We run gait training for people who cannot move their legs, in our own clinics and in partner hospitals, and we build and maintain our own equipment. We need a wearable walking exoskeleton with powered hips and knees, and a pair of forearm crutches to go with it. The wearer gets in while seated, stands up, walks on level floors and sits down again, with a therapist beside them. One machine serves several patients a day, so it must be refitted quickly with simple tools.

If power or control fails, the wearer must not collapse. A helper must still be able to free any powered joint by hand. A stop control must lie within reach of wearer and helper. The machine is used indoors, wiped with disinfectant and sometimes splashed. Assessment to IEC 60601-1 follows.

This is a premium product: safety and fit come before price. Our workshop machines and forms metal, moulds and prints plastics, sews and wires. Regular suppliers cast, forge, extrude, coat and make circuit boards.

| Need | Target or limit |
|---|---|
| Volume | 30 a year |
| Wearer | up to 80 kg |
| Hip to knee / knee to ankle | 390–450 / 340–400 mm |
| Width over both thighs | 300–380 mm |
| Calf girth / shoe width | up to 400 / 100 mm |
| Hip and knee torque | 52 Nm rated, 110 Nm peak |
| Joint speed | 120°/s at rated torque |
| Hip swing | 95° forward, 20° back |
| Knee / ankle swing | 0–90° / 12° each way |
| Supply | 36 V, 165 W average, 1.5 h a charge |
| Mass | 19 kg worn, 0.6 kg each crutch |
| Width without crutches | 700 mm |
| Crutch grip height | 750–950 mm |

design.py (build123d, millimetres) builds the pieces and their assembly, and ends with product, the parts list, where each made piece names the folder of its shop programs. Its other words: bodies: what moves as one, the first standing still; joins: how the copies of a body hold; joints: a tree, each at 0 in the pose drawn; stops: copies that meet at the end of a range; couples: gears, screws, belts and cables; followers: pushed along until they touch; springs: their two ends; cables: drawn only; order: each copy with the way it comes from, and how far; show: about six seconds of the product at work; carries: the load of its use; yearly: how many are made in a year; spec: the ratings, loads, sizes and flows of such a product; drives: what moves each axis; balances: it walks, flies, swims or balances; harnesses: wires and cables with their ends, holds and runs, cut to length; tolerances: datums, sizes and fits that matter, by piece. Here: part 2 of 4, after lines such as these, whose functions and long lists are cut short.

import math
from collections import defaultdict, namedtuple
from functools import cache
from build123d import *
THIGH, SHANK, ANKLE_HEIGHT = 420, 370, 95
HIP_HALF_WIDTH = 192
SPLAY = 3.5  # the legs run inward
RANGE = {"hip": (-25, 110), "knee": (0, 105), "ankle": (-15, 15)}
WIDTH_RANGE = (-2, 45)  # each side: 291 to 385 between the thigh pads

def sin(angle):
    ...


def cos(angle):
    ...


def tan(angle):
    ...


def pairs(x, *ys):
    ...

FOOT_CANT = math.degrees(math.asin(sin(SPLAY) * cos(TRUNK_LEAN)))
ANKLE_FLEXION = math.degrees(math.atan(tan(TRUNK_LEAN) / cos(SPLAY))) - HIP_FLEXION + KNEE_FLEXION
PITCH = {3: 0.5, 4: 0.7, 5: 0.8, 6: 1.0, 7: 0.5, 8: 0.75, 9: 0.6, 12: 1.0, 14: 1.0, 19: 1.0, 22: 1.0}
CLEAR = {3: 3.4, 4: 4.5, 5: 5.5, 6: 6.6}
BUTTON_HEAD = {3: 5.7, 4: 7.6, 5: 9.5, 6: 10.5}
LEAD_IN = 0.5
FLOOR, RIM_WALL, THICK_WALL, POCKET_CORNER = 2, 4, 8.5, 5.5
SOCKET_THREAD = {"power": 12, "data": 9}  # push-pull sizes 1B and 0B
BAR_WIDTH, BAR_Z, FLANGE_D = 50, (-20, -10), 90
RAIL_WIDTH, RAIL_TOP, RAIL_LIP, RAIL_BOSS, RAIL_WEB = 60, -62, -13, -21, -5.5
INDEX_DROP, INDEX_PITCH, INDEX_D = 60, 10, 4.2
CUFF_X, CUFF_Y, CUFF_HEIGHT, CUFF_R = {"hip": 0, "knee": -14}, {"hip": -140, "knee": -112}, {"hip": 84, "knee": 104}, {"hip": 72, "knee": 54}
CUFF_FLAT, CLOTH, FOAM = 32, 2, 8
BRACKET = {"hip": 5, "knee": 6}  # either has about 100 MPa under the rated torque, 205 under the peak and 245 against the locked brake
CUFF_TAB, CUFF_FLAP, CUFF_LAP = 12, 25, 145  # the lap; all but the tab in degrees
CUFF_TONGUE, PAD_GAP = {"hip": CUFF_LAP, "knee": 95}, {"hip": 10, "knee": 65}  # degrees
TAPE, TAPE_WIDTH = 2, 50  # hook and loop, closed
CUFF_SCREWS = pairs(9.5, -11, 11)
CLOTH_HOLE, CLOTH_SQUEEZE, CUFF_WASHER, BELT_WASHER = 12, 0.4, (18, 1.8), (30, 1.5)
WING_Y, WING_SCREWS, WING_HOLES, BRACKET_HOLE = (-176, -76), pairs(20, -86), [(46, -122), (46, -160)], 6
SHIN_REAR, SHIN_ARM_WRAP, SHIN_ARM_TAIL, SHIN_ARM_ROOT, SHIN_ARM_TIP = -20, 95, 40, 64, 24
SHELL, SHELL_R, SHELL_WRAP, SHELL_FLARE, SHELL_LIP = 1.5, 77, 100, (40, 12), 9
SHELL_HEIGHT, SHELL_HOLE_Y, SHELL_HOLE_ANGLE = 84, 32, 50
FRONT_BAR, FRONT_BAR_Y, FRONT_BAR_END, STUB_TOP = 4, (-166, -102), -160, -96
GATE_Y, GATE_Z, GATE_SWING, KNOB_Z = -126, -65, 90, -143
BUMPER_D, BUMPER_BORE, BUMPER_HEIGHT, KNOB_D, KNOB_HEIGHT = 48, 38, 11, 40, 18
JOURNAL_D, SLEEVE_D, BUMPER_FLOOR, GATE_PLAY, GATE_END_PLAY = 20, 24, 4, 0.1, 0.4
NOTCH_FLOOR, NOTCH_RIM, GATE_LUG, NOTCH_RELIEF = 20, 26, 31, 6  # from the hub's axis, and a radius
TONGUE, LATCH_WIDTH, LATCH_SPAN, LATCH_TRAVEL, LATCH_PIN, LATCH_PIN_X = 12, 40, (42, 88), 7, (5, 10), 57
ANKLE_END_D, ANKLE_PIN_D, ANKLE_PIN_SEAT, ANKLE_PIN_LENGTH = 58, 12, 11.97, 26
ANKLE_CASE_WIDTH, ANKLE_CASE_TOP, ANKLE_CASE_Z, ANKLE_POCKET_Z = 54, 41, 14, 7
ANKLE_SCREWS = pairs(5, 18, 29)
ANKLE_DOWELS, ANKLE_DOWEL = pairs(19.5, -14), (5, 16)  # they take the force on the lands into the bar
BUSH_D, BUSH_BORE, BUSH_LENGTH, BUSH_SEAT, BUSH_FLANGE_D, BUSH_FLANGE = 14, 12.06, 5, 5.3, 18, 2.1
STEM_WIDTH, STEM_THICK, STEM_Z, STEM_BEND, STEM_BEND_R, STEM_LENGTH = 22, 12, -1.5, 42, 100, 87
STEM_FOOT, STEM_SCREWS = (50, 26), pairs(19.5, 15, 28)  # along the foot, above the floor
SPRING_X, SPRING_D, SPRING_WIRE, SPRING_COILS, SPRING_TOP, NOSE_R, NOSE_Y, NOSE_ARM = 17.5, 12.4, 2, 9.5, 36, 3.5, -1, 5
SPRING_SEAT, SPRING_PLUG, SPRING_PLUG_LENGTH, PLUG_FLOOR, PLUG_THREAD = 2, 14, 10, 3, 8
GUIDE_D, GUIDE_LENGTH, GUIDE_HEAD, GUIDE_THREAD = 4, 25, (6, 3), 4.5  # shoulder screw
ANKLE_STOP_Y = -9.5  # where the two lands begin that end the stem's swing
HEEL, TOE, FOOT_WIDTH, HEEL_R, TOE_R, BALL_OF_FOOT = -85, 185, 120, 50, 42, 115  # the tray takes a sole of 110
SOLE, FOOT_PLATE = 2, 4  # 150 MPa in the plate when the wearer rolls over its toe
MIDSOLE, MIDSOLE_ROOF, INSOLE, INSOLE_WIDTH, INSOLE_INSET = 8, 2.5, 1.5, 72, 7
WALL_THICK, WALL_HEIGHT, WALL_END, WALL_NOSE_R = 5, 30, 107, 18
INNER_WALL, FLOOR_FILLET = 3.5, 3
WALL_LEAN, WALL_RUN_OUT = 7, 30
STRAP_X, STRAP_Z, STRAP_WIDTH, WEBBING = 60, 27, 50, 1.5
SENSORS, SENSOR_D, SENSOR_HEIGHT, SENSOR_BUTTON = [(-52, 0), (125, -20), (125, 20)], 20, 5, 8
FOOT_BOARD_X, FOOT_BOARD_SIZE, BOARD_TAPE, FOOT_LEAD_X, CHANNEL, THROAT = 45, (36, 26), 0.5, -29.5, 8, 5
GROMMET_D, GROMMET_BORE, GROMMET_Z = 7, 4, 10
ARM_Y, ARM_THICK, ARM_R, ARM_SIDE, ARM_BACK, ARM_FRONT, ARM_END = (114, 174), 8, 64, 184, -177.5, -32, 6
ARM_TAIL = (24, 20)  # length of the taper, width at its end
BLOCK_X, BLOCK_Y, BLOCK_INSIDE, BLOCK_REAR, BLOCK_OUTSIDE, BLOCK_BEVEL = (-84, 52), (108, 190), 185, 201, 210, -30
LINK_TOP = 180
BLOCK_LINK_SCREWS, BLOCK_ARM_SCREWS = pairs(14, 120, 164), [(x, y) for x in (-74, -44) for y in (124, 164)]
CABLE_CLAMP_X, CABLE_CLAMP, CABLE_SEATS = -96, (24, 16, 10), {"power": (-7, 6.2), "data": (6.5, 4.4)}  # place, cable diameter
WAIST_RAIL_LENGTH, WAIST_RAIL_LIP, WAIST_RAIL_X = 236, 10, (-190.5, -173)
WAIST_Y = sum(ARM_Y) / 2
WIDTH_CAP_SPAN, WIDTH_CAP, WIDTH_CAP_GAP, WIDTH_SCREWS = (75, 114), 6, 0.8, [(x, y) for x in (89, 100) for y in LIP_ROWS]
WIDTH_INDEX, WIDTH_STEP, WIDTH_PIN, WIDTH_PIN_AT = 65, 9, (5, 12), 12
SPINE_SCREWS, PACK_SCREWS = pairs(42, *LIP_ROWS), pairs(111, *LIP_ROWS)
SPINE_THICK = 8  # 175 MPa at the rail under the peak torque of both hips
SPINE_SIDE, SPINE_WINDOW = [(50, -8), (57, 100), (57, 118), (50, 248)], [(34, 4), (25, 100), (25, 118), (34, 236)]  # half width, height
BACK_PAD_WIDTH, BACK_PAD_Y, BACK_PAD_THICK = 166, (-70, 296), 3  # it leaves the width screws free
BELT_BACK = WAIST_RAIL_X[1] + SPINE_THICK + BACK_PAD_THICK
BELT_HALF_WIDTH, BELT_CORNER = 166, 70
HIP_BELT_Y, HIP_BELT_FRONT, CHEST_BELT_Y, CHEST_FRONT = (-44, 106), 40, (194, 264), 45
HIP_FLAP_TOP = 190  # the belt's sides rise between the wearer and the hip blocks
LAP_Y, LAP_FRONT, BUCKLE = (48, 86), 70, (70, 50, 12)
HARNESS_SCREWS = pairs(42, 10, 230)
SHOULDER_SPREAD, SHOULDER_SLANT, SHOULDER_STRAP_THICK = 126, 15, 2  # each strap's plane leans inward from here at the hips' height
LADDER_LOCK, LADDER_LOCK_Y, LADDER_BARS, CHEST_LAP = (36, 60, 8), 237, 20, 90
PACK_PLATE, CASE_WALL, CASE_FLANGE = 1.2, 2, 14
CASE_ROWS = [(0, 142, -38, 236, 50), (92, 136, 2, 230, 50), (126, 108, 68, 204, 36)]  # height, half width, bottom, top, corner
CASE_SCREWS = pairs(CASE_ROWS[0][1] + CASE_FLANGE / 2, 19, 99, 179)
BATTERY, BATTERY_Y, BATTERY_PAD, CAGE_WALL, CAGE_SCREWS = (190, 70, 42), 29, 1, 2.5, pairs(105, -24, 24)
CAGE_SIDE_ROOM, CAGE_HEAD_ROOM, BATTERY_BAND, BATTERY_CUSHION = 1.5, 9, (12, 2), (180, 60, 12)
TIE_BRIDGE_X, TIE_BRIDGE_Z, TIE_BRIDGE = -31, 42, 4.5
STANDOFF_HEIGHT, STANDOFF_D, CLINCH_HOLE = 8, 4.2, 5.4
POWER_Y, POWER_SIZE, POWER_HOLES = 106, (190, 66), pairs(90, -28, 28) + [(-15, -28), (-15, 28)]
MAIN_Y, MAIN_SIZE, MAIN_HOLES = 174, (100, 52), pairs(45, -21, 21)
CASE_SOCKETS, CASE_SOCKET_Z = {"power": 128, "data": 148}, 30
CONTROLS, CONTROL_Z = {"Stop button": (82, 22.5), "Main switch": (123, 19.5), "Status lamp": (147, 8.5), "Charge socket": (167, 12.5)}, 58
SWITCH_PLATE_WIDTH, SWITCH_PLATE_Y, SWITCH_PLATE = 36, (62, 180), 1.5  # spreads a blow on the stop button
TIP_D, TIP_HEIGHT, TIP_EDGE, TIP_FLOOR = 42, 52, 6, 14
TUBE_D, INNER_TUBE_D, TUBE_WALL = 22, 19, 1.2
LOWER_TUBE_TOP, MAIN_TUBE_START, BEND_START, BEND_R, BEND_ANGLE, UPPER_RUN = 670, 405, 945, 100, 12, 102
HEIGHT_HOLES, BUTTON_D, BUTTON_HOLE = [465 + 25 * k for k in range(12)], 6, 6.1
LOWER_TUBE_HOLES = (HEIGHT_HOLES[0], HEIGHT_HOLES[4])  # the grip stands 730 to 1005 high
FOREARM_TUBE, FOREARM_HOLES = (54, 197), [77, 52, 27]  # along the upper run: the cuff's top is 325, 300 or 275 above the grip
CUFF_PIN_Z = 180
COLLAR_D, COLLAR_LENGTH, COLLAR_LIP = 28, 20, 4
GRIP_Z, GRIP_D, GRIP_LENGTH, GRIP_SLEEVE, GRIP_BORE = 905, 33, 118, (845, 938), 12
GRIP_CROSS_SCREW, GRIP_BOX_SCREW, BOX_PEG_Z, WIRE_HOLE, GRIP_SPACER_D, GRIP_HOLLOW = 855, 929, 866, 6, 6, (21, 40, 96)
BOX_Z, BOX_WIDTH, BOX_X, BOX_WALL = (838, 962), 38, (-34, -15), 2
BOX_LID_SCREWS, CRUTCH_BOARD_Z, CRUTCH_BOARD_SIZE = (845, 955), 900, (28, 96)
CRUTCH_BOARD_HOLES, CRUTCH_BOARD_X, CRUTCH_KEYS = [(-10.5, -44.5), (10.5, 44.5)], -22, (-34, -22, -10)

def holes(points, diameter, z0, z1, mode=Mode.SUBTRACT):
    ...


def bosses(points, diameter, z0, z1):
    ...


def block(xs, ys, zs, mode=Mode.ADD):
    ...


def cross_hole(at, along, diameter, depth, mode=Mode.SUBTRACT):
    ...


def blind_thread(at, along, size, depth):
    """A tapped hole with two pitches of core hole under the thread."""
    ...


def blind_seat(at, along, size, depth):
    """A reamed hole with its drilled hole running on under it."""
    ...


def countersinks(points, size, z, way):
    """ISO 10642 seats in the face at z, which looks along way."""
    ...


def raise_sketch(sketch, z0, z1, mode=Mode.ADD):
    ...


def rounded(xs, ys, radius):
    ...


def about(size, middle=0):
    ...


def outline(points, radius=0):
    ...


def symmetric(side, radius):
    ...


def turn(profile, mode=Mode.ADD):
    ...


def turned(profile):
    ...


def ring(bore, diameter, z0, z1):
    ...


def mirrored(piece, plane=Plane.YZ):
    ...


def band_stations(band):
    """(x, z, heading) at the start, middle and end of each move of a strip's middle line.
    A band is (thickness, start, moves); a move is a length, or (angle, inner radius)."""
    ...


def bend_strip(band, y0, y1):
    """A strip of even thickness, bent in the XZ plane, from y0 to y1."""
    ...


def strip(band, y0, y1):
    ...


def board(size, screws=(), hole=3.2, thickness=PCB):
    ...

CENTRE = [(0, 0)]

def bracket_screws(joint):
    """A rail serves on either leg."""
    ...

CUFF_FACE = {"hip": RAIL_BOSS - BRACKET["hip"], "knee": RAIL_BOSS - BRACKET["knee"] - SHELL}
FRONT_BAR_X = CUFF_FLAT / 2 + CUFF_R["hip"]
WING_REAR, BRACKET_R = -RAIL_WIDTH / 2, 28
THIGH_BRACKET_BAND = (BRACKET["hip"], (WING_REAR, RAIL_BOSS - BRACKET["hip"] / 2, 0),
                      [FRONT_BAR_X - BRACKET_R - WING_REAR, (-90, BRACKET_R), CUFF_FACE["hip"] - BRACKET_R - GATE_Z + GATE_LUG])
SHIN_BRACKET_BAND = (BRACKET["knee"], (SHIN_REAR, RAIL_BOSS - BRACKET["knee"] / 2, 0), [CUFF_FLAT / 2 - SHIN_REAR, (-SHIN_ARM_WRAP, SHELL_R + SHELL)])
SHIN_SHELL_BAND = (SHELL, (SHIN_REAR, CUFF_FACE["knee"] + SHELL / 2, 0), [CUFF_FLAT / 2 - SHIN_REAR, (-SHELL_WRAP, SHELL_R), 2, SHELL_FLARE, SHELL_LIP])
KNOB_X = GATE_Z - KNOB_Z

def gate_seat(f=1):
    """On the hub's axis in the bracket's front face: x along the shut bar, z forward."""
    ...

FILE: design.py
@cache
def make_right_thigh_bracket():
    """Two notches take the latch's tongue, shut and open; the long side of each stops the bar's swing."""
    low, high = FRONT_BAR_Y[0], STUB_TOP
    near, far, notch = FRONT_BAR_X - BRACKET_R - 4, FRONT_BAR_X + 20, TONGUE + 0.4
    side = [(WING_REAR, WING_Y[1]), (WING_REAR, low + 8), (40, WING_Y[0]), (near, low), (far, low), (far, high), (near, high), (32, WING_Y[1])]
    with BuildSketch() as swing:
        with Locations((-notch / 2, notch / 2)):
            Rectangle(far, far, align=(Align.MIN, Align.MAX))
        Circle(NOTCH_RIM, mode=Mode.SUBTRACT)
        add(rounded((NOTCH_FLOOR, far), about(notch), 1.5))
        add(rounded(about(notch), (-far, -NOTCH_FLOOR), 1.5))
        with Locations((1.5 - notch / 2, -NOTCH_FLOOR - NOTCH_RELIEF)):  # no sharp corner where the bracket bends most
            Circle(NOTCH_RELIEF)
        fillet([swing.vertices().sort_by_distance(mouth)[0] for mouth in ((NOTCH_RIM, -notch / 2), (notch / 2, -NOTCH_RIM))], 0.8)
    with BuildPart() as part:
        bend_strip(THIGH_BRACKET_BAND, *WING_Y)
        raise_sketch(outline(side, 8), FRONT_BAR_END, 0, Mode.INTERSECT)
        fillet(part.edges().filter_by(Axis.X).group_by(Axis.Z)[0], 10)
        extrude(gate_seat() * swing.sketch, amount=BRACKET["hip"] + 1, both=True, mode=Mode.SUBTRACT)
        holes(bracket_screws("hip"), CLEAR[5], CUFF_FACE["hip"], RAIL_BOSS)
        holes(WING_HOLES, BRACKET_HOLE, CUFF_FACE["hip"], RAIL_BOSS)
        cross_hole(gate_seat().origin, (-1, 0, 0), CLEAR[6], BRACKET["hip"])
    return part.part


def make_left_thigh_bracket():
    return mirrored(make_right_thigh_bracket())


def make_front_bar():
    with BuildPart() as part:
        with BuildSketch():
            add(rounded((-BUMPER_D / 2, GATE_Z - FRONT_BAR_END), [y - GATE_Y for y in FRONT_BAR_Y], 10))
            Circle(SLEEVE_D / 2, mode=Mode.SUBTRACT)
            with Locations((KNOB_X + LATCH_TRAVEL / 2, 0)):
                SlotCenterToCenter(LATCH_TRAVEL, CLEAR[6], mode=Mode.SUBTRACT)
        extrude(amount=FRONT_BAR)
        holes([(LATCH_PIN_X, 0)], LATCH_PIN[0], 0, FRONT_BAR)
    return part.part


def make_latch():
    """Slides on the back of the front bar, guided and stopped by a pin; the knob moves and clamps it."""
    with BuildPart() as part:
        with BuildSketch() as shape:
            add(rounded(LATCH_SPAN, about(LATCH_WIDTH), 10))
            add(rounded((NOTCH_FLOOR + 0.4, LATCH_SPAN[1] - 10), about(TONGUE), 1.2))
            fillet([shape.vertices().sort_by_distance((LATCH_SPAN[0], y))[0] for y in about(TONGUE)], 3)
            with Locations((LATCH_PIN_X - LATCH_TRAVEL / 2, 0)):
                SlotOverall(LATCH_TRAVEL + LATCH_PIN[0] + 0.1, LATCH_PIN[0] + 0.3, mode=Mode.SUBTRACT)
        extrude(amount=BRACKET["hip"])
        holes([(KNOB_X, 0)], 6, 0, BRACKET["hip"])
    return part.part


def make_shin_bracket():
    """An arm that tapers as its bending moment falls."""
    thickness, root, steps = BRACKET["knee"], CUFF_FLAT / 2, 8
    radius, centre = SHELL_R + SHELL + thickness / 2, Pos(root, 0, CUFF_FACE["knee"] - SHELL_R)
    tail = [(SHIN_REAR, SHIN_ARM_TAIL / 2), (0, SHIN_ARM_ROOT / 2), (root, SHIN_ARM_ROOT / 2)]
    with BuildPart() as part:
        bend_strip(SHIN_BRACKET_BAND, *about(2 * SHIN_ARM_ROOT))
        for k in range(steps + 1):
            with BuildSketch(Plane(centre * Rot(0, SHIN_ARM_WRAP * k / steps, 0) * Pos(0, 0, radius) * Rot(0, 90, 0))):
                Rectangle(2 * thickness, SHIN_ARM_ROOT + (SHIN_ARM_TIP - SHIN_ARM_ROOT) * k / steps)
        loft(mode=Mode.INTERSECT)
        fillet(part.faces().filter_by(GeomType.PLANE).sort_by(Axis.Z)[0].edges().sort_by(SortBy.LENGTH)[:2], SHIN_ARM_TIP / 3)
        raise_sketch(outline(tail + [(x, -y) for x, y in reversed(tail)]), RAIL_BOSS - thickness, RAIL_BOSS)
        fillet(part.edges().filter_by(Axis.Z).group_by(Axis.X)[0], 6)
        holes(CUFF_SCREWS, CLEAR[5], CUFF_FACE["knee"], RAIL_BOSS)
    return part.part


def make_shin_shell():
    """Lies in the bracket, and spreads the knee's support force over the shin."""
    side = [(SHIN_REAR, SHIN_ARM_TAIL / 2), (CUFF_FLAT / 2 - 4, SHELL_HEIGHT / 2), (2 * SHELL_R, SHELL_HEIGHT / 2)]
    x, z, heading = list(band_stations(SHIN_SHELL_BAND))[-1][-1]
    with BuildPart() as part:
        bend_strip(SHIN_SHELL_BAND, *about(SHELL_HEIGHT))
        fillet(part.faces().sort_by_distance((x, 0, z))[0].edges().sort_by(SortBy.LENGTH)[:2], SHELL_LIP - 1)
        raise_sketch(outline(side + [(x, -y) for x, y in reversed(side)], 6), -2 * SHELL_R, 0, Mode.INTERSECT)
        holes(CUFF_SCREWS, CLEAR[5], CUFF_FACE["knee"], RAIL_BOSS)
        for y in (-SHELL_HOLE_Y, SHELL_HOLE_Y):
            cross_hole((CUFF_FLAT / 2, y, CUFF_FACE["knee"] - SHELL_R), (sin(SHELL_HOLE_ANGLE), 0, cos(SHELL_HOLE_ANGLE)), BRACKET_HOLE, 2 * SHELL_R)
    return part.part


SHIN_NOSE_R = 2 * CUFF_R["knee"] - SHELL_R
SHIN_INSIDE = CUFF_FLAT + SHELL_R - SHIN_NOSE_R  # the straight that faces the other leg


def round_limb(joint, depth):
    """From the screws round the front to the rear bend, so far inside the cuff; the shin cuff follows its shell."""
    if joint == "hip":
        return [CUFF_FLAT, (-180, CUFF_R[joint] - depth), CUFF_FLAT]
    return [CUFF_FLAT, (-90, SHELL_R - depth), (-90, SHIN_NOSE_R - depth), SHIN_INSIDE]


def cuff_flap(joint, thickness, depth, tab=0):
    """Start and moves of a layer of the lap, so far outside the cuff, up to the rear bend."""
    radius, middle = CUFF_R[joint] + depth, CUFF_FACE[joint] - CUFF_R[joint]
    reach, run = radius + thickness / 2, SHIN_INSIDE - CUFF_TAB + tab
    if joint == "knee":
        return (run - CUFF_FLAT / 2, middle - reach, 180), [run]
    start = (CUFF_FLAT / 2 + reach * sin(CUFF_FLAP) + tab * cos(CUFF_FLAP), middle - reach * cos(CUFF_FLAP) + tab * sin(CUFF_FLAP), 180 + CUFF_FLAP)
    return start, [*([tab] if tab else []), (-CUFF_FLAP, radius), CUFF_FLAT]


def cuff_band(joint):
    """Closed on the thinnest thigh, 454 round, or on a calf of 386; that cuff draws in to 340. A thigh of 620 still leaves 80 of hook and loop, a calf of 420 leaves 120."""
    radius, lap, rest = CUFF_R[joint] - CLOTH, CLOTH + TAPE, 180 - CUFF_LAP
    drop, (start, flap) = lap / (1 - cos(rest)), cuff_flap(joint, CLOTH, TAPE, CUFF_TAB)
    first, *others = round_limb(joint, CLOTH)
    return CLOTH, start, [*flap, (-CUFF_LAP, radius + lap), (-rest, radius + lap - drop), first + drop * sin(rest), *others, (-CUFF_TONGUE[joint], radius)]


def pad_band(joint):
    """Lines the cuff from its screws to a little past the end of its tongue."""
    return FOAM, (-CUFF_FLAT / 2, CUFF_FACE[joint] - CLOTH - FOAM / 2, 0), [*round_limb(joint, CLOTH + FOAM), (PAD_GAP[joint] - 180, CUFF_R[joint] - CLOTH - FOAM)]


def cuff(joint):
    with BuildPart() as part:
        bend_strip(cuff_band(joint), *about(CUFF_HEIGHT[joint]))
        holes(CUFF_SCREWS, CLOTH_HOLE, CUFF_FACE[joint] - CLOTH, CUFF_FACE[joint])
    return part.part


def make_thigh_cuff():
    return cuff("hip")


def make_shin_cuff():
    return cuff("knee")


def make_thigh_pad():
    return strip(pad_band("hip"), *about(CUFF_HEIGHT["hip"]))


def make_shin_pad():
    return strip(pad_band("knee"), *about(CUFF_HEIGHT["knee"]))


def make_cuff_tape(joint):
    start, flap = cuff_flap(joint, TAPE, 0)
    return strip((TAPE, start, [*flap, (-CUFF_TONGUE[joint], CUFF_R[joint])]), *about(TAPE_WIDTH))


def cloth_washer(size, cloth):
    """Its spigot takes the screw's force, so that the flange squeezes the cloth by a set amount."""
    (d, flange), spigot, under = size, CLOTH_HOLE - 0.2, cloth - CLOTH_SQUEEZE
    return [(CLEAR[5], 0), (spigot, 0), (spigot, under), (d, under, 0.3), (d, under + flange, 0.3), (CLEAR[5], under + flange)]


CUFF_WASHER_PROFILE, BELT_WASHER_PROFILE = cloth_washer(CUFF_WASHER, CLOTH), cloth_washer(BELT_WASHER, BACK_PAD_THICK + CLOTH)


def sunk_washer(profile):
    """The screw's head lies flush in it, under the unbroken pad."""
    with BuildPart() as part:
        turn(profile)
        countersinks(CENTRE, 5, profile[-1][1], 1)
    return part.part


def make_cuff_washer():
    return sunk_washer(CUFF_WASHER_PROFILE)


def make_belt_washer():
    return sunk_washer(BELT_WASHER_PROFILE)


# The bumper is the front bar's bush and thrust washer; the cap is its journal, and is screwed to the bracket
BUMPER_TOP, THRUST_FACE, HUB_THREAD = FRONT_BAR + BUMPER_HEIGHT, FRONT_BAR + BUMPER_FLOOR, 6
BUMPER_PROFILE = [(JOURNAL_D, 0.3), (SLEEVE_D - 0.2, 0.3, LEAD_IN), (SLEEVE_D - 0.2, FRONT_BAR), (BUMPER_D, FRONT_BAR), (BUMPER_D, BUMPER_TOP, 1.5),
                  (BUMPER_BORE, BUMPER_TOP, LEAD_IN), (BUMPER_BORE, THRUST_FACE), (JOURNAL_D, THRUST_FACE, LEAD_IN)]
BUMPER_CAP_PROFILE = [(0, 0), (JOURNAL_D - GATE_PLAY, 0, 0.3), (JOURNAL_D - GATE_PLAY, THRUST_FACE + GATE_END_PLAY), (BUMPER_BORE - 0.3, THRUST_FACE + GATE_END_PLAY, LEAD_IN),
                      (BUMPER_BORE - 0.3, BUMPER_TOP - 1, 1), (0, BUMPER_TOP - 1)]


def make_bumper():
    return turned(BUMPER_PROFILE)


def make_bumper_cap():
    with BuildPart() as part:
        turn(BUMPER_CAP_PROFILE)
        holes(CENTRE, HUB_THREAD, 0, BUMPER_TOP)
    return part.part


# ======== Ankle and foot


def spring_length(flexion):
    """Of the front spring; the rear one has it at the opposite angle. Beyond level its guide screw holds it."""
    flexion = max(flexion, 0)
    return SPRING_TOP - SPRING_SEAT - NOSE_R - SPRING_X * sin(flexion) - NOSE_Y * cos(flexion)


SPRING_FITTED = {"front": spring_length(ANKLE_FLEXION), "rear": spring_length(-ANKLE_FLEXION)}
SPRING_BORE, SPRING_BORE_DEPTH = SPRING_PLUG - PITCH[SPRING_PLUG], ANKLE_CASE_TOP - 3


def make_ankle_case():
    half, low = ANKLE_CASE_WIDTH / 2, -ANKLE_END_D / 2
    shield = [(-half, ANKLE_CASE_TOP), (-half, -22), (-20, low), (20, low), (half, -22), (half, ANKLE_CASE_TOP)]
    swing = RANGE["ankle"][1]
    lands = [(side * ((STEM_WIDTH / 2 + 0.03) / cos(swing) - y * tan(swing)), y) for side, y in ((-1, 0), (-1, low - 10), (1, low - 10), (1, 0))]
    with BuildSketch() as room:
        Circle(STEM_WIDTH / 2 + 1)
        add(rounded(about(ANKLE_CASE_WIDTH - 5), (ANKLE_STOP_Y, 8), 3.2))
        add(outline(lands))
    with BuildPart() as part:
        raise_sketch(outline(shield, 5), BAR_Z[1], ANKLE_CASE_Z)
        raise_sketch(room.sketch, BAR_Z[1], ANKLE_POCKET_Z, Mode.SUBTRACT)
        holes(CENTRE, BUSH_D, ANKLE_POCKET_Z, ANKLE_POCKET_Z + BUSH_SEAT)
        for x, y in pairs(SPRING_X, ANKLE_CASE_TOP):  # the springs go in from above, once the case is shut
            cross_hole((x, y, STEM_Z), (0, -1, 0), SPRING_BORE, SPRING_BORE_DEPTH)
            cross_hole((x, y, STEM_Z), (0, -1, 0), SPRING_PLUG, PLUG_THREAD)
        for x, y in ANKLE_DOWELS:
            blind_seat((x, y, BAR_Z[1]), (0, 0, 1), ANKLE_DOWEL[0], ANKLE_DOWEL[1] / 2 + 1)
        for x, y in ANKLE_SCREWS:
            blind_thread((x, y, BAR_Z[1]), (0, 0, 1), 4, 11.5)
    return part.part


BUSH_PROFILE = [(BUSH_BORE, -BUSH_LENGTH), (BUSH_D + 0.03, -BUSH_LENGTH, 0.3), (BUSH_D + 0.03, 0), (BUSH_FLANGE_D, 0), (BUSH_FLANGE_D, BUSH_FLANGE), (BUSH_BORE, BUSH_FLANGE, 0.3)]
SPRING_INSIDE = SPRING_D - 2 * SPRING_WIRE
SEAT_SPIGOT, SEAT_THREAD = spring_length(0) + PLUG_FLOOR - GUIDE_LENGTH, GUIDE_THREAD + 1.5
SEAT_PROFILE = [(0, -SPRING_SEAT), (SPRING_D, -SPRING_SEAT, 0.3), (SPRING_D, 0, 0.3), (SPRING_INSIDE - 0.6, 0), (SPRING_INSIDE - 0.6, SEAT_SPIGOT, LEAD_IN), (0, SEAT_SPIGOT)]


def make_ankle_bush():
    return turned(BUSH_PROFILE)


def make_spring_seat():
    with BuildPart() as part:
        turn(SEAT_PROFILE)
        blind_thread((0, 0, SEAT_SPIGOT), (0, 0, -1), 3, SEAT_THREAD)
    return part.part


def make_front_spring():
    return ring(SPRING_INSIDE, SPRING_D, 0, SPRING_FITTED["front"])


def make_rear_spring():
    return ring(SPRING_INSIDE, SPRING_D, 0, SPRING_FITTED["rear"])


# The stem runs down along its x; its bend takes out the leg's splay
STEM_BAND = (STEM_THICK, (-STEM_WIDTH / 2, STEM_Z, 0), [STEM_WIDTH / 2 + STEM_BEND, (FOOT_CANT, STEM_BEND_R), STEM_LENGTH - STEM_BEND - STEM_BEND_R * sin(FOOT_CANT)])
STEM_KNEE = list(band_stations(STEM_BAND))[1][2]
WALL_FACE = STEM_KNEE[1] * cos(FOOT_CANT) - STEM_KNEE[0] * sin(FOOT_CANT) - STEM_THICK / 2  # level, outward from the ankle


def stem_screws():
    """Planes on the stem's inner face, looking outward."""
    down, out = Vector(cos(FOOT_CANT), 0, sin(FOOT_CANT)), Vector(-sin(FOOT_CANT), 0, cos(FOOT_CANT))
    return [Plane(down * (ANKLE_HEIGHT - z) + out * WALL_FACE + Vector(0, x, 0), z_dir=out) for x, z in STEM_SCREWS]


def make_ankle_stem():
    with BuildSketch() as shape:
        Circle(STEM_WIDTH / 2)
        Rectangle(STEM_LENGTH, STEM_WIDTH, align=(Align.MIN, Align.CENTER))
        with Locations((NOSE_R - NOSE_Y, 0)):
            Rectangle(NOSE_ARM, 2 * SPRING_X, align=(Align.MAX, Align.CENTER))
        with Locations(*[(-NOSE_Y, y) for y in about(2 * SPRING_X)]):
            Circle(NOSE_R)
        with Locations((STEM_BEND, 0)):
            Rectangle(STEM_LENGTH, STEM_FOOT[0], align=(Align.MIN, Align.CENTER))
    with BuildPart() as part:
        bend_strip(STEM_BAND, *about(STEM_FOOT[0] + 2))
        raise_sketch(shape.sketch, BAR_Z[0], ANKLE_CASE_Z, Mode.INTERSECT)
        for side in (-1, 1):
            waist = rounded((STEM_BEND - 10, STEM_LENGTH - STEM_FOOT[1]), (side * STEM_WIDTH / 2, side * STEM_FOOT[0]), 6)
            extrude(Rot(0, -FOOT_CANT, 0) * waist, amount=20, both=True, mode=Mode.SUBTRACT)
        holes(CENTRE, ANKLE_PIN_SEAT, BAR_Z[0], ANKLE_CASE_Z)
        for seat in stem_screws():
            cross_hole(seat.origin - seat.z_dir, seat.z_dir, 5, STEM_THICK + 2)
    return part.part


def foot_outline():
    half = FOOT_WIDTH / 2
    with BuildSketch() as sketch:
        Polygon((HEEL, -half), (BALL_OF_FOOT, -half), (TOE, -TOE_R), (TOE, TOE_R), (BALL_OF_FOOT, half), (HEEL, half), align=None)
        fillet(sketch.vertices().group_by(Axis.X)[-1], TOE_R)
        fillet(sketch.vertices().group_by(Axis.X)[0], HEEL_R)
    return sketch.sketch


def make_sole():
    with BuildPart() as part:
        raise_sketch(foot_outline(), 0, SOLE)
    return part.part


def insole_outline():
    return rounded((HEEL + INSOLE_INSET, TOE - INSOLE_INSET), about(INSOLE_WIDTH), INSOLE_WIDTH / 2 - 2)

def make_midsole():
    """A rigid lid over the board, the sensors and their leads, sealed to the plate all round; sealant fills both cable throats."""
    with BuildSketch() as room:
        with Locations(*SENSORS):
            Circle(SENSOR_D / 2 + 1)
        add(rounded(about(FOOT_BOARD_SIZE[0] + 44, FOOT_BOARD_X), about(FOOT_BOARD_SIZE[1] + 8), 5))
        add(rounded((SENSORS[0][0], FOOT_BOARD_X), about(2 * CHANNEL + 2), 2))
        add(rounded(about(CHANNEL + 2, FOOT_LEAD_X + 1), about(INSOLE_WIDTH - 12), 2))
        add(rounded(about(THROAT, FOOT_LEAD_X), about(FOOT_WIDTH), 2))
        for x, y in SENSORS[1:]:
            SlotCenterPoint(((x + FOOT_BOARD_X) / 2, y / 2), (x, y), CHANNEL)
        for side in (-1, 1):  # lightening pockets
            add(rounded((FOOT_LEAD_X + 12, BALL_OF_FOOT - 14), about(10, side * (INSOLE_WIDTH / 2 - 10)), 3))
            add(rounded((SENSORS[1][0] + 15, TOE - 23), about(20, side * 12), 6))
    with BuildPart() as part:
        raise_sketch(insole_outline(), 0, MIDSOLE)
        raise_sketch(room.sketch, 0, MIDSOLE - MIDSOLE_ROOF, Mode.SUBTRACT)
        holes(SENSORS, SENSOR_BUTTON + 1, 0, MIDSOLE)
    return part.part


FOOT_PCB = 1.0


def make_foot_board():
    return board(FOOT_BOARD_SIZE, thickness=FOOT_PCB)


def make_insole():
    with BuildPart() as part:
        raise_sketch(insole_outline(), 0, INSOLE)
    return part.part


PLATE_TOP = SOLE + FOOT_PLATE


def tray_floor():
    """Inside the right tray's walls; the thick one carries the stem."""
    return rounded((HEEL + INNER_WALL, TOE + HEEL_R), (WALL_THICK - FOOT_WIDTH / 2, FOOT_WIDTH / 2 - INNER_WALL), HEEL_R - INNER_WALL)


def tray_side():
    top = PLATE_TOP + WALL_HEIGHT
    corners = (WALL_END + WALL_LEAN, PLATE_TOP), (WALL_END - WALL_LEAN, top)
    with BuildSketch() as sketch:
        add(outline([(HEEL - 1, 0), (TOE + 1, 0), (TOE + 1, PLATE_TOP), *corners, (HEEL - 1, top)]))
        for corner, radius in zip(corners, (WALL_RUN_OUT, WALL_NOSE_R)):
            fillet(sketch.vertices().sort_by_distance(corner)[0], radius)
        with Locations((STRAP_X, STRAP_Z)):
            SlotCenterToCenter(STRAP_WIDTH - 2, 6, mode=Mode.SUBTRACT)
    return Plane.XZ * sketch.sketch


def tray_cable_way():
    with BuildSketch(Plane.XZ) as sketch:
        with Locations((FOOT_LEAD_X, GROMMET_Z)):
            Circle(GROMMET_D / 2)
    return sketch.sketch


@cache
def make_right_foot_tray():
    """Plate and walls in one, without a weld."""
    with BuildPart() as hollow:
        raise_sketch(tray_floor(), PLATE_TOP, PLATE_TOP + WALL_HEIGHT)
        fillet(hollow.faces().sort_by(Axis.Z)[0].edges(), FLOOR_FILLET)
    with BuildPart() as part:
        raise_sketch(foot_outline(), SOLE, PLATE_TOP + WALL_HEIGHT)
        add(hollow.part, mode=Mode.SUBTRACT)
        extrude(tray_side(), amount=FOOT_WIDTH, both=True, mode=Mode.INTERSECT)
        extrude(Pos(0, -FOOT_WIDTH / 2) * tray_cable_way(), amount=WALL_THICK + FLOOR_FILLET, dir=(0, 1, 0), mode=Mode.SUBTRACT)
        with Locations(Plane.XZ.offset(FOOT_WIDTH / 2 - WALL_THICK)):
            holes(STEM_SCREWS, CLEAR[5], 0, WALL_THICK)
            countersinks(STEM_SCREWS, 5, 0, -1)
    return part.part


def make_left_foot_tray():
    return mirrored(make_right_foot_tray(), Plane.XZ)


ARCH_ANGLE, ARCH_R, TUCK_R = 52, 36, 2
ARCH_SLOPE = (FOOT_WIDTH / 2 - WALL_THICK - (TUCK_R + ARCH_R + WEBBING) * sin(ARCH_ANGLE)) / cos(ARCH_ANGLE)
LAYER, LOOP_RISE = WEBBING + 0.1, PLATE_TOP + WALL_HEIGHT + TUCK_R + WEBBING / 2 - STRAP_Z


def strap_side(layer):
    """Down to the slot, round the bar above it, and back on the strap, a layer further out."""
    reach = (LOOP_RISE * cos(ARCH_ANGLE) - layer) / sin(ARCH_ANGLE)
    return [ARCH_SLOPE, (ARCH_ANGLE, TUCK_R), WALL_THICK - TUCK_R, (90, TUCK_R), LOOP_RISE - 2 * TUCK_R - WEBBING, (90, TUCK_R),
            WALL_THICK - TUCK_R + reach, (-ARCH_ANGLE, TUCK_R), ARCH_SLOPE - reach * cos(ARCH_ANGLE) - LOOP_RISE * sin(ARCH_ANGLE)]


def on_arch(layer, down=0):
    """A place on the strap's slope, so far out from its middle line and so far below its crown."""
    return (-(ARCH_R + WEBBING / 2 + layer) * sin(ARCH_ANGLE) - down * cos(ARCH_ANGLE),
            STRAP_Z + (TUCK_R + WEBBING / 2) * (1 - cos(ARCH_ANGLE)) + (ARCH_SLOPE - down) * sin(ARCH_ANGLE) + layer * cos(ARCH_ANGLE))


# One end is sewn. The other laps right over the crown: let out for an instep 90 high, it keeps 50 of hook and loop
TAIL_RUN = 22
FOOT_STRAP_BAND = (WEBBING, (*on_arch(LAYER), 180 + ARCH_ANGLE),
                   [*reversed(strap_side(LAYER)), (-2 * ARCH_ANGLE, ARCH_R), *strap_side(WEBBING + TAPE), (2 * ARCH_ANGLE, ARCH_R + WEBBING + TAPE), TAIL_RUN])
FOOT_TAPE_BAND = (TAPE, (*on_arch((WEBBING + TAPE) / 2), ARCH_ANGLE), [(-2 * ARCH_ANGLE, ARCH_R + WEBBING), TAIL_RUN])


def make_foot_strap():
    return strip(FOOT_STRAP_BAND, *about(STRAP_WIDTH))


# ======== Waist

LINK_FRAME = Pos(0, 0, HIP_HALF_WIDTH) * Rot(SPLAY, 0, 0)  # the right hip link among the waist's pieces
ARM_FACE = ARM_SIDE + ARM_THICK / 2
BLOCK_THREAD = 8


@cache
def make_right_hip_block():
    rear, front = BLOCK_X
    step = BLOCK_OUTSIDE - BLOCK_REAR
    section = [(rear, BLOCK_INSIDE), (front, BLOCK_INSIDE), (front, BLOCK_OUTSIDE), (BLOCK_BEVEL + step, BLOCK_OUTSIDE), (BLOCK_BEVEL, BLOCK_REAR), (rear, BLOCK_REAR)]
    side = [(rear, BLOCK_Y[0]), (front, BLOCK_Y[0]), (front, BLOCK_Y[1]), (BLOCK_BEVEL - 10, BLOCK_Y[1]), (rear, ARM_Y[1] + 6)]
    seat = Plane(LINK_FRAME * Pos(0, 0, BAR_Z[1]))
    with BuildPart() as part:
        extrude(Plane.XZ.offset(-BLOCK_Y[0]) * outline(section), amount=BLOCK_Y[1] - BLOCK_Y[0], dir=(0, 1, 0))
        raise_sketch(outline(side, 4), BLOCK_INSIDE, BLOCK_OUTSIDE, Mode.INTERSECT)
        raise_sketch(rounded((rear - 10, ARM_FRONT + 0.5), (ARM_Y[0] - 0.15, ARM_Y[1] + 0.15), POCKET_CORNER), BLOCK_INSIDE, ARM_FACE, Mode.SUBTRACT)
        extrude(seat * rounded(about(BAR_WIDTH + 0.1), (BLOCK_Y[0] - 20, LINK_TOP + 0.5), POCKET_CORNER), amount=20, dir=-seat.z_dir, mode=Mode.SUBTRACT)
        # Lightening pockets
        raise_sketch(rounded((BAR_WIDTH / 2 + 5, front - 4), (BLOCK_Y[0] + 4, BLOCK_Y[1] - 4), POCKET_CORNER), BLOCK_INSIDE, BLOCK_OUTSIDE - 3, Mode.SUBTRACT)
        raise_sketch(rounded((rear + 5, ARM_FRONT - 3), about(26, WAIST_Y), POCKET_CORNER), ARM_FACE, BLOCK_REAR - 3, Mode.SUBTRACT)
        raise_sketch(rounded((BLOCK_BEVEL + step, BAR_WIDTH / 2 - 1), about(30, sum(y for _, y in BLOCK_LINK_SCREWS) / 4), POCKET_CORNER), BLOCK_INSIDE, BLOCK_OUTSIDE - 3, Mode.SUBTRACT)
        raise_sketch(rounded(about(15), (BLOCK_Y[0] + 5, LINK_TOP), POCKET_CORNER), BLOCK_INSIDE, BLOCK_OUTSIDE - 3, Mode.SUBTRACT)
        raise_sketch(rounded((BLOCK_BEVEL + step, BAR_WIDTH / 2 - 1), (BLOCK_LINK_SCREWS[-1][1] + 8, BLOCK_Y[1] - 4), POCKET_CORNER), BLOCK_INSIDE, BLOCK_OUTSIDE - 3, Mode.SUBTRACT)
        raise_sketch(rounded(about(16, sum(x for x, _ in BLOCK_ARM_SCREWS) / 4), (ARM_Y[0] + 3, ARM_Y[1] - 3), POCKET_CORNER), ARM_FACE, BLOCK_REAR - 3, Mode.SUBTRACT)
        for x, y in BLOCK_LINK_SCREWS:
            blind_thread(seat.from_local_coords((x, y, 0)), seat.z_dir, 5, BLOCK_THREAD + 2)
        for x, y in BLOCK_ARM_SCREWS:
            blind_thread((x, y, ARM_FACE), (0, 0, 1), 5, BLOCK_THREAD)
    return part.part


def make_left_hip_block():
    return mirrored(make_right_hip_block())


ARM_TURN = ARM_R + ARM_THICK / 2
ARM_BAND = (ARM_THICK, (ARM_FRONT, ARM_SIDE, 180), [ARM_FRONT - ARM_BACK - ARM_TURN, (90, ARM_R), ARM_SIDE - ARM_TURN - ARM_END])
ARM_SCREWS = [(x, y - WAIST_Y) for x, y in BLOCK_ARM_SCREWS]
WIDTH_HOLES = [WIDTH_INDEX - width for width in range(0, WIDTH_RANGE[1] + 1, WIDTH_STEP)]


def make_waist_arm():
    """Drawn about its middle height, so that it serves on either side. The holes in its tail never come out past the cap."""
    half, (taper, tip) = (ARM_Y[1] - ARM_Y[0]) / 2, ARM_TAIL
    with BuildPart() as part:
        bend_strip(ARM_BAND, -half, half)
        fillet(part.edges().filter_by(Axis.Z).group_by(Axis.X)[-1], 6)
        for side in (-1, 1):
            corner = outline([(side * tip / 2, ARM_END), (side * half, ARM_END), (side * half, ARM_END + taper)])
            extrude(Plane.YZ.offset(ARM_BACK) * corner, amount=ARM_THICK, both=True, mode=Mode.SUBTRACT)
        holes(ARM_SCREWS, CLEAR[5], ARM_FACE - ARM_THICK, ARM_FACE)
        countersinks(ARM_SCREWS, 5, ARM_FACE - ARM_THICK, -1)
        holes([(CABLE_CLAMP_X, 0)], 4, ARM_FACE - ARM_THICK, ARM_FACE)
        for z, d in [(WIDTH_PIN_AT, WIDTH_PIN[0])] + [(z, INDEX_D) for z in WIDTH_HOLES]:
            cross_hole((ARM_BACK - ARM_THICK / 2, 0, z), (1, 0, 0), d, ARM_THICK)
    return part.part


WIDTH_CAP_X = sum(WIDTH_CAP_SPAN) / 2
WIDTH_CAP_HOLES = [(x - WIDTH_CAP_X, y - WAIST_Y) for x, y in WIDTH_SCREWS]


def make_width_cap():
    half, (x, y) = WIDTH_CAP_SPAN[1] - WIDTH_CAP_X, WIDTH_CAP_HOLES[-1]
    with BuildPart() as part:
        raise_sketch(symmetric([(x + 6, -y - 7), (half, 7 - y), (half, y - 7), (x + 6, y + 7)], 5), 0, WIDTH_CAP)
        holes(WIDTH_CAP_HOLES, CLEAR[5], 0, WIDTH_CAP)
    return part.part


def make_cable_clamp():
    """A saddle for the leg's two cables; it lies against the hip block, so that one screw holds it."""
    length, width, height = CABLE_CLAMP
    with BuildPart() as part:
        raise_sketch(rounded((-length / 2 - 1, length / 2 - 0.2), about(width), 2), 0, height)
        for x, d in CABLE_SEATS.values():
            block(about(d, x), about(width), (0, d / 2), Mode.SUBTRACT)
            cross_hole((x, -width / 2, d / 2), (0, 1, 0), d, width)
        holes(CENTRE, CLEAR[4], 0, height)
    return part.part


# Rail, back plate and back unit are drawn from behind: z runs rearward from the rail's rear face
RAIL_FRONT = WAIST_RAIL_X[0] - WAIST_RAIL_X[1]
RAIL_FLOOR = WAIST_RAIL_X[0] - ARM_BACK + ARM_THICK / 2


def make_waist_rail():
    with BuildPart() as part:
        raise_sketch(rounded(about(WAIST_RAIL_LENGTH), (ARM_Y[0] - WAIST_RAIL_LIP, ARM_Y[1] + WAIST_RAIL_LIP), 4), RAIL_FRONT, 0)
        block(about(WAIST_RAIL_LENGTH), (ARM_Y[0] - 0.2, ARM_Y[1] + 0.2), (RAIL_FRONT, RAIL_FLOOR), Mode.SUBTRACT)
        window = [WIDTH_PIN_AT + width + side * (WIDTH_PIN[0] / 2 + 0.05) for width, side in zip(WIDTH_RANGE, (-1, 1))]  # its ends stop the arm's pin
        for side in (-1, 1):
            raise_sketch(rounded([side * x for x in window], about(44, WAIST_Y), 8), RAIL_FLOOR, 0, Mode.SUBTRACT)
            raise_sketch(rounded((side * (WIDTH_INDEX + 6), side * (WAIST_RAIL_LENGTH / 2 - 5)), about(44, WAIST_Y), 8), RAIL_FLOOR + 2.5, 0, Mode.SUBTRACT)
            block((side * (WIDTH_CAP_SPAN[0] - 1), side * WAIST_RAIL_LENGTH), (0, 2 * WAIST_Y), (RAIL_FRONT, RAIL_FLOOR - ARM_THICK + WIDTH_CAP_GAP), Mode.SUBTRACT)
        holes(pairs(WIDTH_INDEX, WAIST_Y), 4, RAIL_FLOOR, 0)
        holes(SPINE_SCREWS + PACK_SCREWS + [(side * x, y) for x, y in WIDTH_SCREWS for side in (-1, 1)], 5, RAIL_FRONT, 0)
    return part.part


def make_back_plate():
    """Carries the torque of both hips into the hip and chest belts."""
    with BuildPart() as part:
        raise_sketch(symmetric(SPINE_SIDE, 14), 0, SPINE_THICK)
        raise_sketch(symmetric(SPINE_WINDOW, 12), 0, SPINE_THICK, Mode.SUBTRACT)
        holes(SPINE_SCREWS, CLEAR[5], 0, SPINE_THICK)
        holes(HARNESS_SCREWS, 5, 0, SPINE_THICK)
    return part.part


def make_back_pad():
    with BuildPart() as part:
        raise_sketch(rounded(about(BACK_PAD_WIDTH), BACK_PAD_Y, 16), 0, BACK_PAD_THICK)
        holes(SPINE_SCREWS, BUTTON_HEAD[5] + 1.5, 0, BACK_PAD_THICK)
        holes(pairs(WIDTH_INDEX, WAIST_Y), BUTTON_HEAD[4] + 1.5, 0, BACK_PAD_THICK)
        holes(HARNESS_SCREWS, CLOTH_HOLE, 0, BACK_PAD_THICK)
    return part.part


def hip_band(thickness, inset):
    side, radius = HIP_BELT_FRONT - BELT_BACK - BELT_CORNER, BELT_CORNER - inset - thickness
    return thickness, (HIP_BELT_FRONT, BELT_HALF_WIDTH - inset - thickness / 2, 180), [side, (90, radius), 2 * (BELT_HALF_WIDTH - BELT_CORNER), (90, radius), side]


def chest_band(thickness, inset, lap):
    """Round the chest from the front; the belt's ends lap, the pad's leave a gap."""
    side, half, radius = CHEST_FRONT - BELT_BACK - 2 * BELT_CORNER, BELT_HALF_WIDTH - BELT_CORNER, BELT_CORNER - inset - thickness
    over = thickness + TAPE if lap > 0 else 0
    corner = (90, radius)
    return thickness, (CHEST_FRONT - inset - thickness / 2, -lap, 90), [half + lap, corner, side, corner, 2 * half, corner, side + over, corner, half + lap]


HIP_BELT_BAND, HIP_PAD_BAND = hip_band(CLOTH, 0), hip_band(FOAM, CLOTH)
CHEST_BELT_BAND, CHEST_PAD_BAND = chest_band(CLOTH, 0, CHEST_LAP), chest_band(FOAM, CLOTH, -4)


def belt(band, heights, screws=()):
    with BuildPart() as part:
        bend_strip(band, *heights)
        for z, y in screws:
            if heights[0] < y < heights[1]:
                cross_hole((BELT_BACK, y, z), (1, 0, 0), CLOTH_HOLE, CLOTH)
    return part.part


def hip_wrap(band, screws=()):
    low, high = HIP_BELT_Y
    rear, corner = BELT_BACK - 10, BELT_BACK + BELT_CORNER + 12
    side = [(rear, low), (HIP_BELT_FRONT - 24, low), (HIP_BELT_FRONT, LAP_Y[0] - 14), (HIP_BELT_FRONT, HIP_FLAP_TOP), (corner + 20, HIP_FLAP_TOP), (corner, high), (rear, high)]
    whole = belt(band, (low, HIP_FLAP_TOP), screws)
    with BuildPart() as part:
        add(whole)
        raise_sketch(outline(side, 8), -BELT_HALF_WIDTH - 1, BELT_HALF_WIDTH + 1, Mode.INTERSECT)
    return part.part


def make_hip_belt():
    return hip_wrap(HIP_BELT_BAND, HARNESS_SCREWS)


def make_hip_pad():
    return hip_wrap(HIP_PAD_BAND)


def make_chest_belt():
    return belt(CHEST_BELT_BAND, CHEST_BELT_Y, HARNESS_SCREWS)


def make_chest_pad():
    return belt(CHEST_PAD_BAND, CHEST_BELT_Y)


LAP_R, LAP_SEAM, BUCKLE_BAR = LAP_FRONT - HIP_BELT_FRONT, 60, 5
LAP_BAND = (WEBBING, (HIP_BELT_FRONT - LAP_SEAM, BELT_HALF_WIDTH + WEBBING / 2, 0), [LAP_SEAM, (-90, LAP_R), BELT_HALF_WIDTH - LAP_R - BUCKLE[0] / 2 + BUCKLE_BAR, (-200, BUCKLE_BAR / 2), 13.3, (20, 2), 40])


def make_lap_strap():
    return strip(LAP_BAND, *about(LAP_Y[1] - LAP_Y[0]))


# A shoulder strap runs from the top of the back pad to a ladder lock on the outside of the padded chest belt, in front, and a tab goes on to the lap strap.
# It is 850 long and hangs slack in the empty harness; heights are measured along its slant
SHOULDER_START, SHOULDER_SEAM, SHOULDER_DROP, CREST_R, FOLD_R, OVER_BELT = 281, 24, 220, 16, 6, 5
TAB_START, TAB_SEAM, TAB_JOG = 57, 36, (35, 4)
LOCK_X = CHEST_FRONT + TAPE + CLOTH + SHOULDER_STRAP_THICK + BUCKLE_BAR / 2
LOCK_BAR_Y = about(LADDER_BARS, LADDER_LOCK_Y)
SLACK_R = (LOCK_X - BUCKLE_BAR / 2 - BELT_BACK - OVER_BELT) / 2 - CREST_R - FOLD_R - 2 * SHOULDER_STRAP_THICK
SHOULDER_BAND = (SHOULDER_STRAP_THICK, (BELT_BACK + SHOULDER_STRAP_THICK / 2, SHOULDER_START, 90),
                 [SHOULDER_SEAM, (-180, CREST_R), SHOULDER_DROP, (180, SLACK_R), SHOULDER_DROP - SHOULDER_SEAM - FOLD_R, (-90, FOLD_R), OVER_BELT, (-90, FOLD_R),
                  SHOULDER_START - FOLD_R - LOCK_BAR_Y[1], (200, BUCKLE_BAR / 2), 13, (-20, 2), 32])
TAB_X, TAB_TURN = LAP_FRONT + 1.5 * WEBBING, 2 * TAB_JOG[1] + WEBBING
TAB_SLANT = (TAB_X - LOCK_X + (BUCKLE_BAR + WEBBING) / 2 - TAB_TURN * (1 - cos(TAB_JOG[0]))) / sin(TAB_JOG[0])
TAB_BAND = (WEBBING, (TAB_X, TAB_START, 90),
            [TAB_SEAM, TAB_JOG, TAB_SLANT, (-TAB_JOG[0], TAB_JOG[1]), LOCK_BAR_Y[0] - TAB_START - TAB_SEAM - TAB_TURN * sin(TAB_JOG[0]) - TAB_SLANT * cos(TAB_JOG[0]),
             (-200, BUCKLE_BAR / 2), 13.3, (20, 2), 30])


def make_shoulder_strap():
    return strip(SHOULDER_BAND, *about(STRAP_WIDTH))


def make_shoulder_tab():
    return strip(TAB_BAND, *about(STRAP_WIDTH))


# ======== Back unit


def case_section(row, grow):
    _, half, bottom, top, corner = row
    return rounded(about(2 * (half + grow)), (bottom - grow, top + grow), corner + grow)


def case_form(wall=0):
    """The case's outside or, a wall further in, its inside."""
    heights = [row[0] - wall * share for row, share in zip(CASE_ROWS, (0, 0.55, 1))]
    with BuildPart() as part:
        loft([Pos(0, 0, z) * case_section(row, -wall * share) for row, z, share in zip(CASE_ROWS, heights, (1, 0.965, 0.38))], ruled=True)
        fillet(part.edges().filter_by_position(Axis.Z, heights[1] - 0.1, heights[1] + 0.1), 40 - wall)
        fillet(part.faces().sort_by(Axis.Z)[-1].edges(), 20 - wall)
    return part.part


def case_wall(f, y, z):
    """A plane on the case's right (1) or left (-1) wall."""
    (_, foot, *_), (height, shoulder, *_) = CASE_ROWS[:2]
    draft = (foot - shoulder) / height
    return Plane((f * (foot - draft * z), y, z), x_dir=(0, 1, 0), z_dir=(f, 0, draft))


def case_socket(f, kind):
    return case_wall(f, CASE_SOCKETS[kind], CASE_SOCKET_Z)


CONTROL_PANEL = Location(case_wall(-1, 0, CONTROL_Z))
CASE_WALL_HOLES = ([(case_socket(f, kind), SOCKET_THREAD[kind] + 0.5) for f in (1, -1) for kind in CASE_SOCKETS]
                   + [(case_wall(-1, y, CONTROL_Z), hole) for y, hole in CONTROLS.values()])


def make_back_case():
    outside, inside = case_form(), case_form(CASE_WALL)
    with BuildPart() as part:
        add(outside)
        raise_sketch(case_section(CASE_ROWS[0], CASE_FLANGE), 0, CASE_WALL)
        add(inside, mode=Mode.SUBTRACT)
        holes(CASE_SCREWS, CLEAR[4], 0, CASE_WALL)
        for seat, hole in CASE_WALL_HOLES:
            cross_hole(seat.origin + seat.z_dir, -seat.z_dir, hole, CASE_WALL + 2)
    return part.part


def make_switch_plate():
    with BuildPart() as part:
        raise_sketch(rounded(SWITCH_PLATE_Y, about(SWITCH_PLATE_WIDTH), 8), 0, SWITCH_PLATE)
        for along, hole in CONTROLS.values():
            holes([(along, 0)], hole, 0, SWITCH_PLATE)
    return part.part


BOARD_STANDOFFS = [(x, POWER_Y + y) for x, y in POWER_HOLES] + [(x, MAIN_Y + y) for x, y in MAIN_HOLES]
PACK_NUTS = CASE_SCREWS + [(x, BATTERY_Y + y) for x, y in CAGE_SCREWS]


def make_pack_plate():
    with BuildPart() as part:
        raise_sketch(case_section(CASE_ROWS[0], CASE_FLANGE), 0, PACK_PLATE)
        holes(PACK_SCREWS, CLEAR[5], 0, PACK_PLATE)
        holes(PACK_NUTS, CLINCH_HOLE, 0, PACK_PLATE)
        holes(BOARD_STANDOFFS, STANDOFF_D, 0, PACK_PLATE)
        for x in (-60, -20, 20, 60):
            for y in (-26, 222):
                raise_sketch(rounded(about(30, x), about(4, y), 1.5), 0, PACK_PLATE, Mode.SUBTRACT)  # vents
    return part.part


def make_battery_cage():
    length, width, height = BATTERY[0] + 2 * CAGE_SIDE_ROOM, BATTERY[1] + 2 * CAGE_SIDE_ROOM, BATTERY_PAD + BATTERY[2] + CAGE_HEAD_ROOM
    with BuildPart() as part:
        raise_sketch(rounded(about(length + 2 * CAGE_WALL), about(width + 2 * CAGE_WALL), 5), 0, height + CAGE_WALL)
        for y in (CAGE_SCREWS[0][1], CAGE_SCREWS[-1][1]):
            raise_sketch(rounded(about(2 * CAGE_SCREWS[-1][0] + 14), about(16, y), 5), 0, 4)
        raise_sketch(rounded(about(length), about(width), 5 - CAGE_WALL), 0, height, Mode.SUBTRACT)
        for x in (-62, 0, 62):
            block(about(50, x), about(2 * width), (BATTERY_BAND[0] + 3, height - 4), Mode.SUBTRACT)
        block(about(2 * length), about(44), (BATTERY_BAND[0] + 1, height - 4), Mode.SUBTRACT)  # way for the pack's leads
        side = width / 2 + CAGE_WALL
        block(about(12, TIE_BRIDGE_X), (side, side + TIE_BRIDGE), about(4, TIE_BRIDGE_Z))
        block(about(6, TIE_BRIDGE_X), (side, side + TIE_BRIDGE / 2), about(4, TIE_BRIDGE_Z), Mode.SUBTRACT)
        holes(CAGE_SCREWS, CLEAR[4], 0, 4)
    return part.part


def make_power_board():
    return board(POWER_SIZE, POWER_HOLES)


def make_main_board():
    return board(MAIN_SIZE, MAIN_HOLES)


# ======== Crutch

UPPER_FRAME = Pos(-BEND_R, 0, BEND_START) * Rot(0, -BEND_ANGLE, 0) * Pos(BEND_R, 0, 0)  # where the tube leaves its bend


def through_tube(heights, diameter):
    for z in heights:
        cross_hole((-TUBE_D, 0, z), (1, 0, 0), diameter, 2 * TUBE_D)


def grip_screw_holes(diameter):
    through_tube([GRIP_BOX_SCREW], diameter)
    cross_hole((0, -TUBE_D, GRIP_CROSS_SCREW), (0, 1, 0), diameter, 2 * TUBE_D)


def inner_tube(span, heights):
    with BuildPart() as part:
        bosses(CENTRE, INNER_TUBE_D, *span)
        holes(CENTRE, INNER_TUBE_D - 2 * TUBE_WALL, *span)
        through_tube(heights, BUTTON_HOLE)
    return part.part


def make_lower_tube():
    return inner_tube((TIP_FLOOR, LOWER_TUBE_TOP), LOWER_TUBE_HOLES)


def make_forearm_tube():
    return inner_tube(FOREARM_TUBE, [FOREARM_HOLES[0], CUFF_PIN_Z])


def make_main_tube():
    with BuildSketch() as section:
        Circle(TUBE_D / 2)
        Circle(TUBE_D / 2 - TUBE_WALL, mode=Mode.SUBTRACT)
    upper = Plane(UPPER_FRAME)
    with BuildPart() as part:
        raise_sketch(section.sketch, MAIN_TUBE_START, BEND_START)
        revolve(Pos(0, 0, BEND_START) * section.sketch, Axis((-BEND_R, 0, BEND_START), (0, -1, 0)), BEND_ANGLE)
        extrude(upper * section.sketch, amount=UPPER_RUN)
        through_tube(HEIGHT_HOLES, BUTTON_HOLE)
        grip_screw_holes(GRIP_SPACER_D + 0.1)
        through_tube([GRIP_Z], WIRE_HOLE)
        for z in FOREARM_HOLES:
            cross_hole(upper.from_local_coords((-TUBE_D, 0, z)), upper.x_dir, BUTTON_HOLE, 2 * TUBE_D)
    return part.part


COLLAR_PROFILE = [(INNER_TUBE_D + 0.2, -COLLAR_LIP, LEAD_IN), (COLLAR_D, -COLLAR_LIP, 2), (COLLAR_D, COLLAR_LENGTH - COLLAR_LIP, 1),
                  (TUBE_D + 0.2, COLLAR_LENGTH - COLLAR_LIP, LEAD_IN), (TUBE_D + 0.2, 0), (INNER_TUBE_D + 0.2, 0)]


def make_collar():
    return turned(COLLAR_PROFILE)


GRIP_NUT_X = 13
GRIP_SCREWS = [Pos(0, 0, GRIP_CROSS_SCREW) * Rot(0, 0, 90) * Rot(0, 90, 0), Pos(0, 0, GRIP_BOX_SCREW) * Rot(0, 90, 0)]  # z from head to nut


def make_grip():
    """Sleeve, gusset and handle in one; the step button sits in the handle's end."""
    sleeve = -2 * BOX_X[1]
    with BuildSketch() as handle:
        with BuildLine():
            Spline((0, GRIP_D / 2 - 2.5), (25, GRIP_D / 2 - 2), (65, GRIP_D / 2), (GRIP_LENGTH - 12, GRIP_D / 2 - 2))
            Polyline((GRIP_LENGTH - 12, GRIP_D / 2 - 2), (GRIP_LENGTH - 6, GRIP_D / 2 + 2), (GRIP_LENGTH - 2, GRIP_D / 2 + 2), (GRIP_LENGTH, GRIP_D / 2),
                     (GRIP_LENGTH, 0), (0, 0), (0, GRIP_D / 2 - 2.5))
        make_face()
    with BuildPart() as part:
        raise_sketch(rounded((BOX_X[1], GRIP_NUT_X + 5), about(sleeve), 9), *GRIP_SLEEVE)
        revolve(Pos(0, 0, GRIP_Z) * handle.sketch, Axis((0, 0, GRIP_Z), (1, 0, 0)))
        extrude(Plane.XZ * outline([(12, GRIP_CROSS_SCREW + 6), (50, GRIP_Z - 8), (12, GRIP_Z - 8)]), amount=4, both=True)
        holes(CENTRE, TUBE_D + 0.4, *GRIP_SLEEVE)
        grip_screw_holes(GRIP_SPACER_D + 0.2)
        through_tube([GRIP_Z], WIRE_HOLE)
        cross_hole((GRIP_LENGTH, 0, GRIP_Z), (-1, 0, 0), GRIP_BORE + 0.15, GRIP_LENGTH - 20)
        hollow, start, end = GRIP_HOLLOW
        cross_hole((start, 0, GRIP_Z), (1, 0, 0), hollow, end - start)
        cross_hole((BOX_X[1], 0, BOX_PEG_Z), (-1, 0, 0), CLEAR[4] - 0.3, BOX_WALL, Mode.ADD)  # keeps the box from turning
        for screw in GRIP_SCREWS:
            with BuildSketch(Plane(screw * Pos(0, 0, GRIP_NUT_X))):
                RegularPolygon(3.7, 6, major_radius=False, rotation=90)
            extrude(amount=8, mode=Mode.SUBTRACT)
    return part.part


# The box is drawn lying on its back: y up the crutch from the board's middle, z away from the tube
BOX_FRAME = Location(Plane((BOX_X[1], 0, CRUTCH_BOARD_Z), x_dir=(0, -1, 0), z_dir=(-1, 0, 0)))
BOX_SPAN = tuple(z - CRUTCH_BOARD_Z for z in BOX_Z)
BOX_HEIGHT, BOX_BOARD_Z = BOX_X[1] - BOX_X[0] - BOX_WALL, BOX_X[1] - CRUTCH_BOARD_X
LID_SCREWS = [(0, z - CRUTCH_BOARD_Z) for z in BOX_LID_SCREWS]
TAPPING_PILOT = 1.7


def make_crutch_box():
    with BuildPart() as part:
        raise_sketch(rounded(about(BOX_WIDTH), BOX_SPAN, 6), 0, BOX_HEIGHT)
        raise_sketch(rounded(about(BOX_WIDTH - 2 * BOX_WALL), (BOX_SPAN[0] + BOX_WALL, BOX_SPAN[1] - BOX_WALL), 4), BOX_WALL, BOX_HEIGHT, Mode.SUBTRACT)
        bosses(LID_SCREWS, 7, 0, BOX_HEIGHT)
        bosses(CRUTCH_BOARD_HOLES, 6, 0, BOX_BOARD_Z)
        holes(LID_SCREWS, TAPPING_PILOT, BOX_HEIGHT - 7, BOX_HEIGHT)
        holes(CRUTCH_BOARD_HOLES, TAPPING_PILOT, 1, BOX_BOARD_Z)
        holes([(0, z - CRUTCH_BOARD_Z) for z in (BOX_PEG_Z, GRIP_BOX_SCREW)], CLEAR[4], 0, BOX_WALL)
        holes([(0, GRIP_Z - CRUTCH_BOARD_Z)], WIRE_HOLE, 0, BOX_WALL)
    return part.part
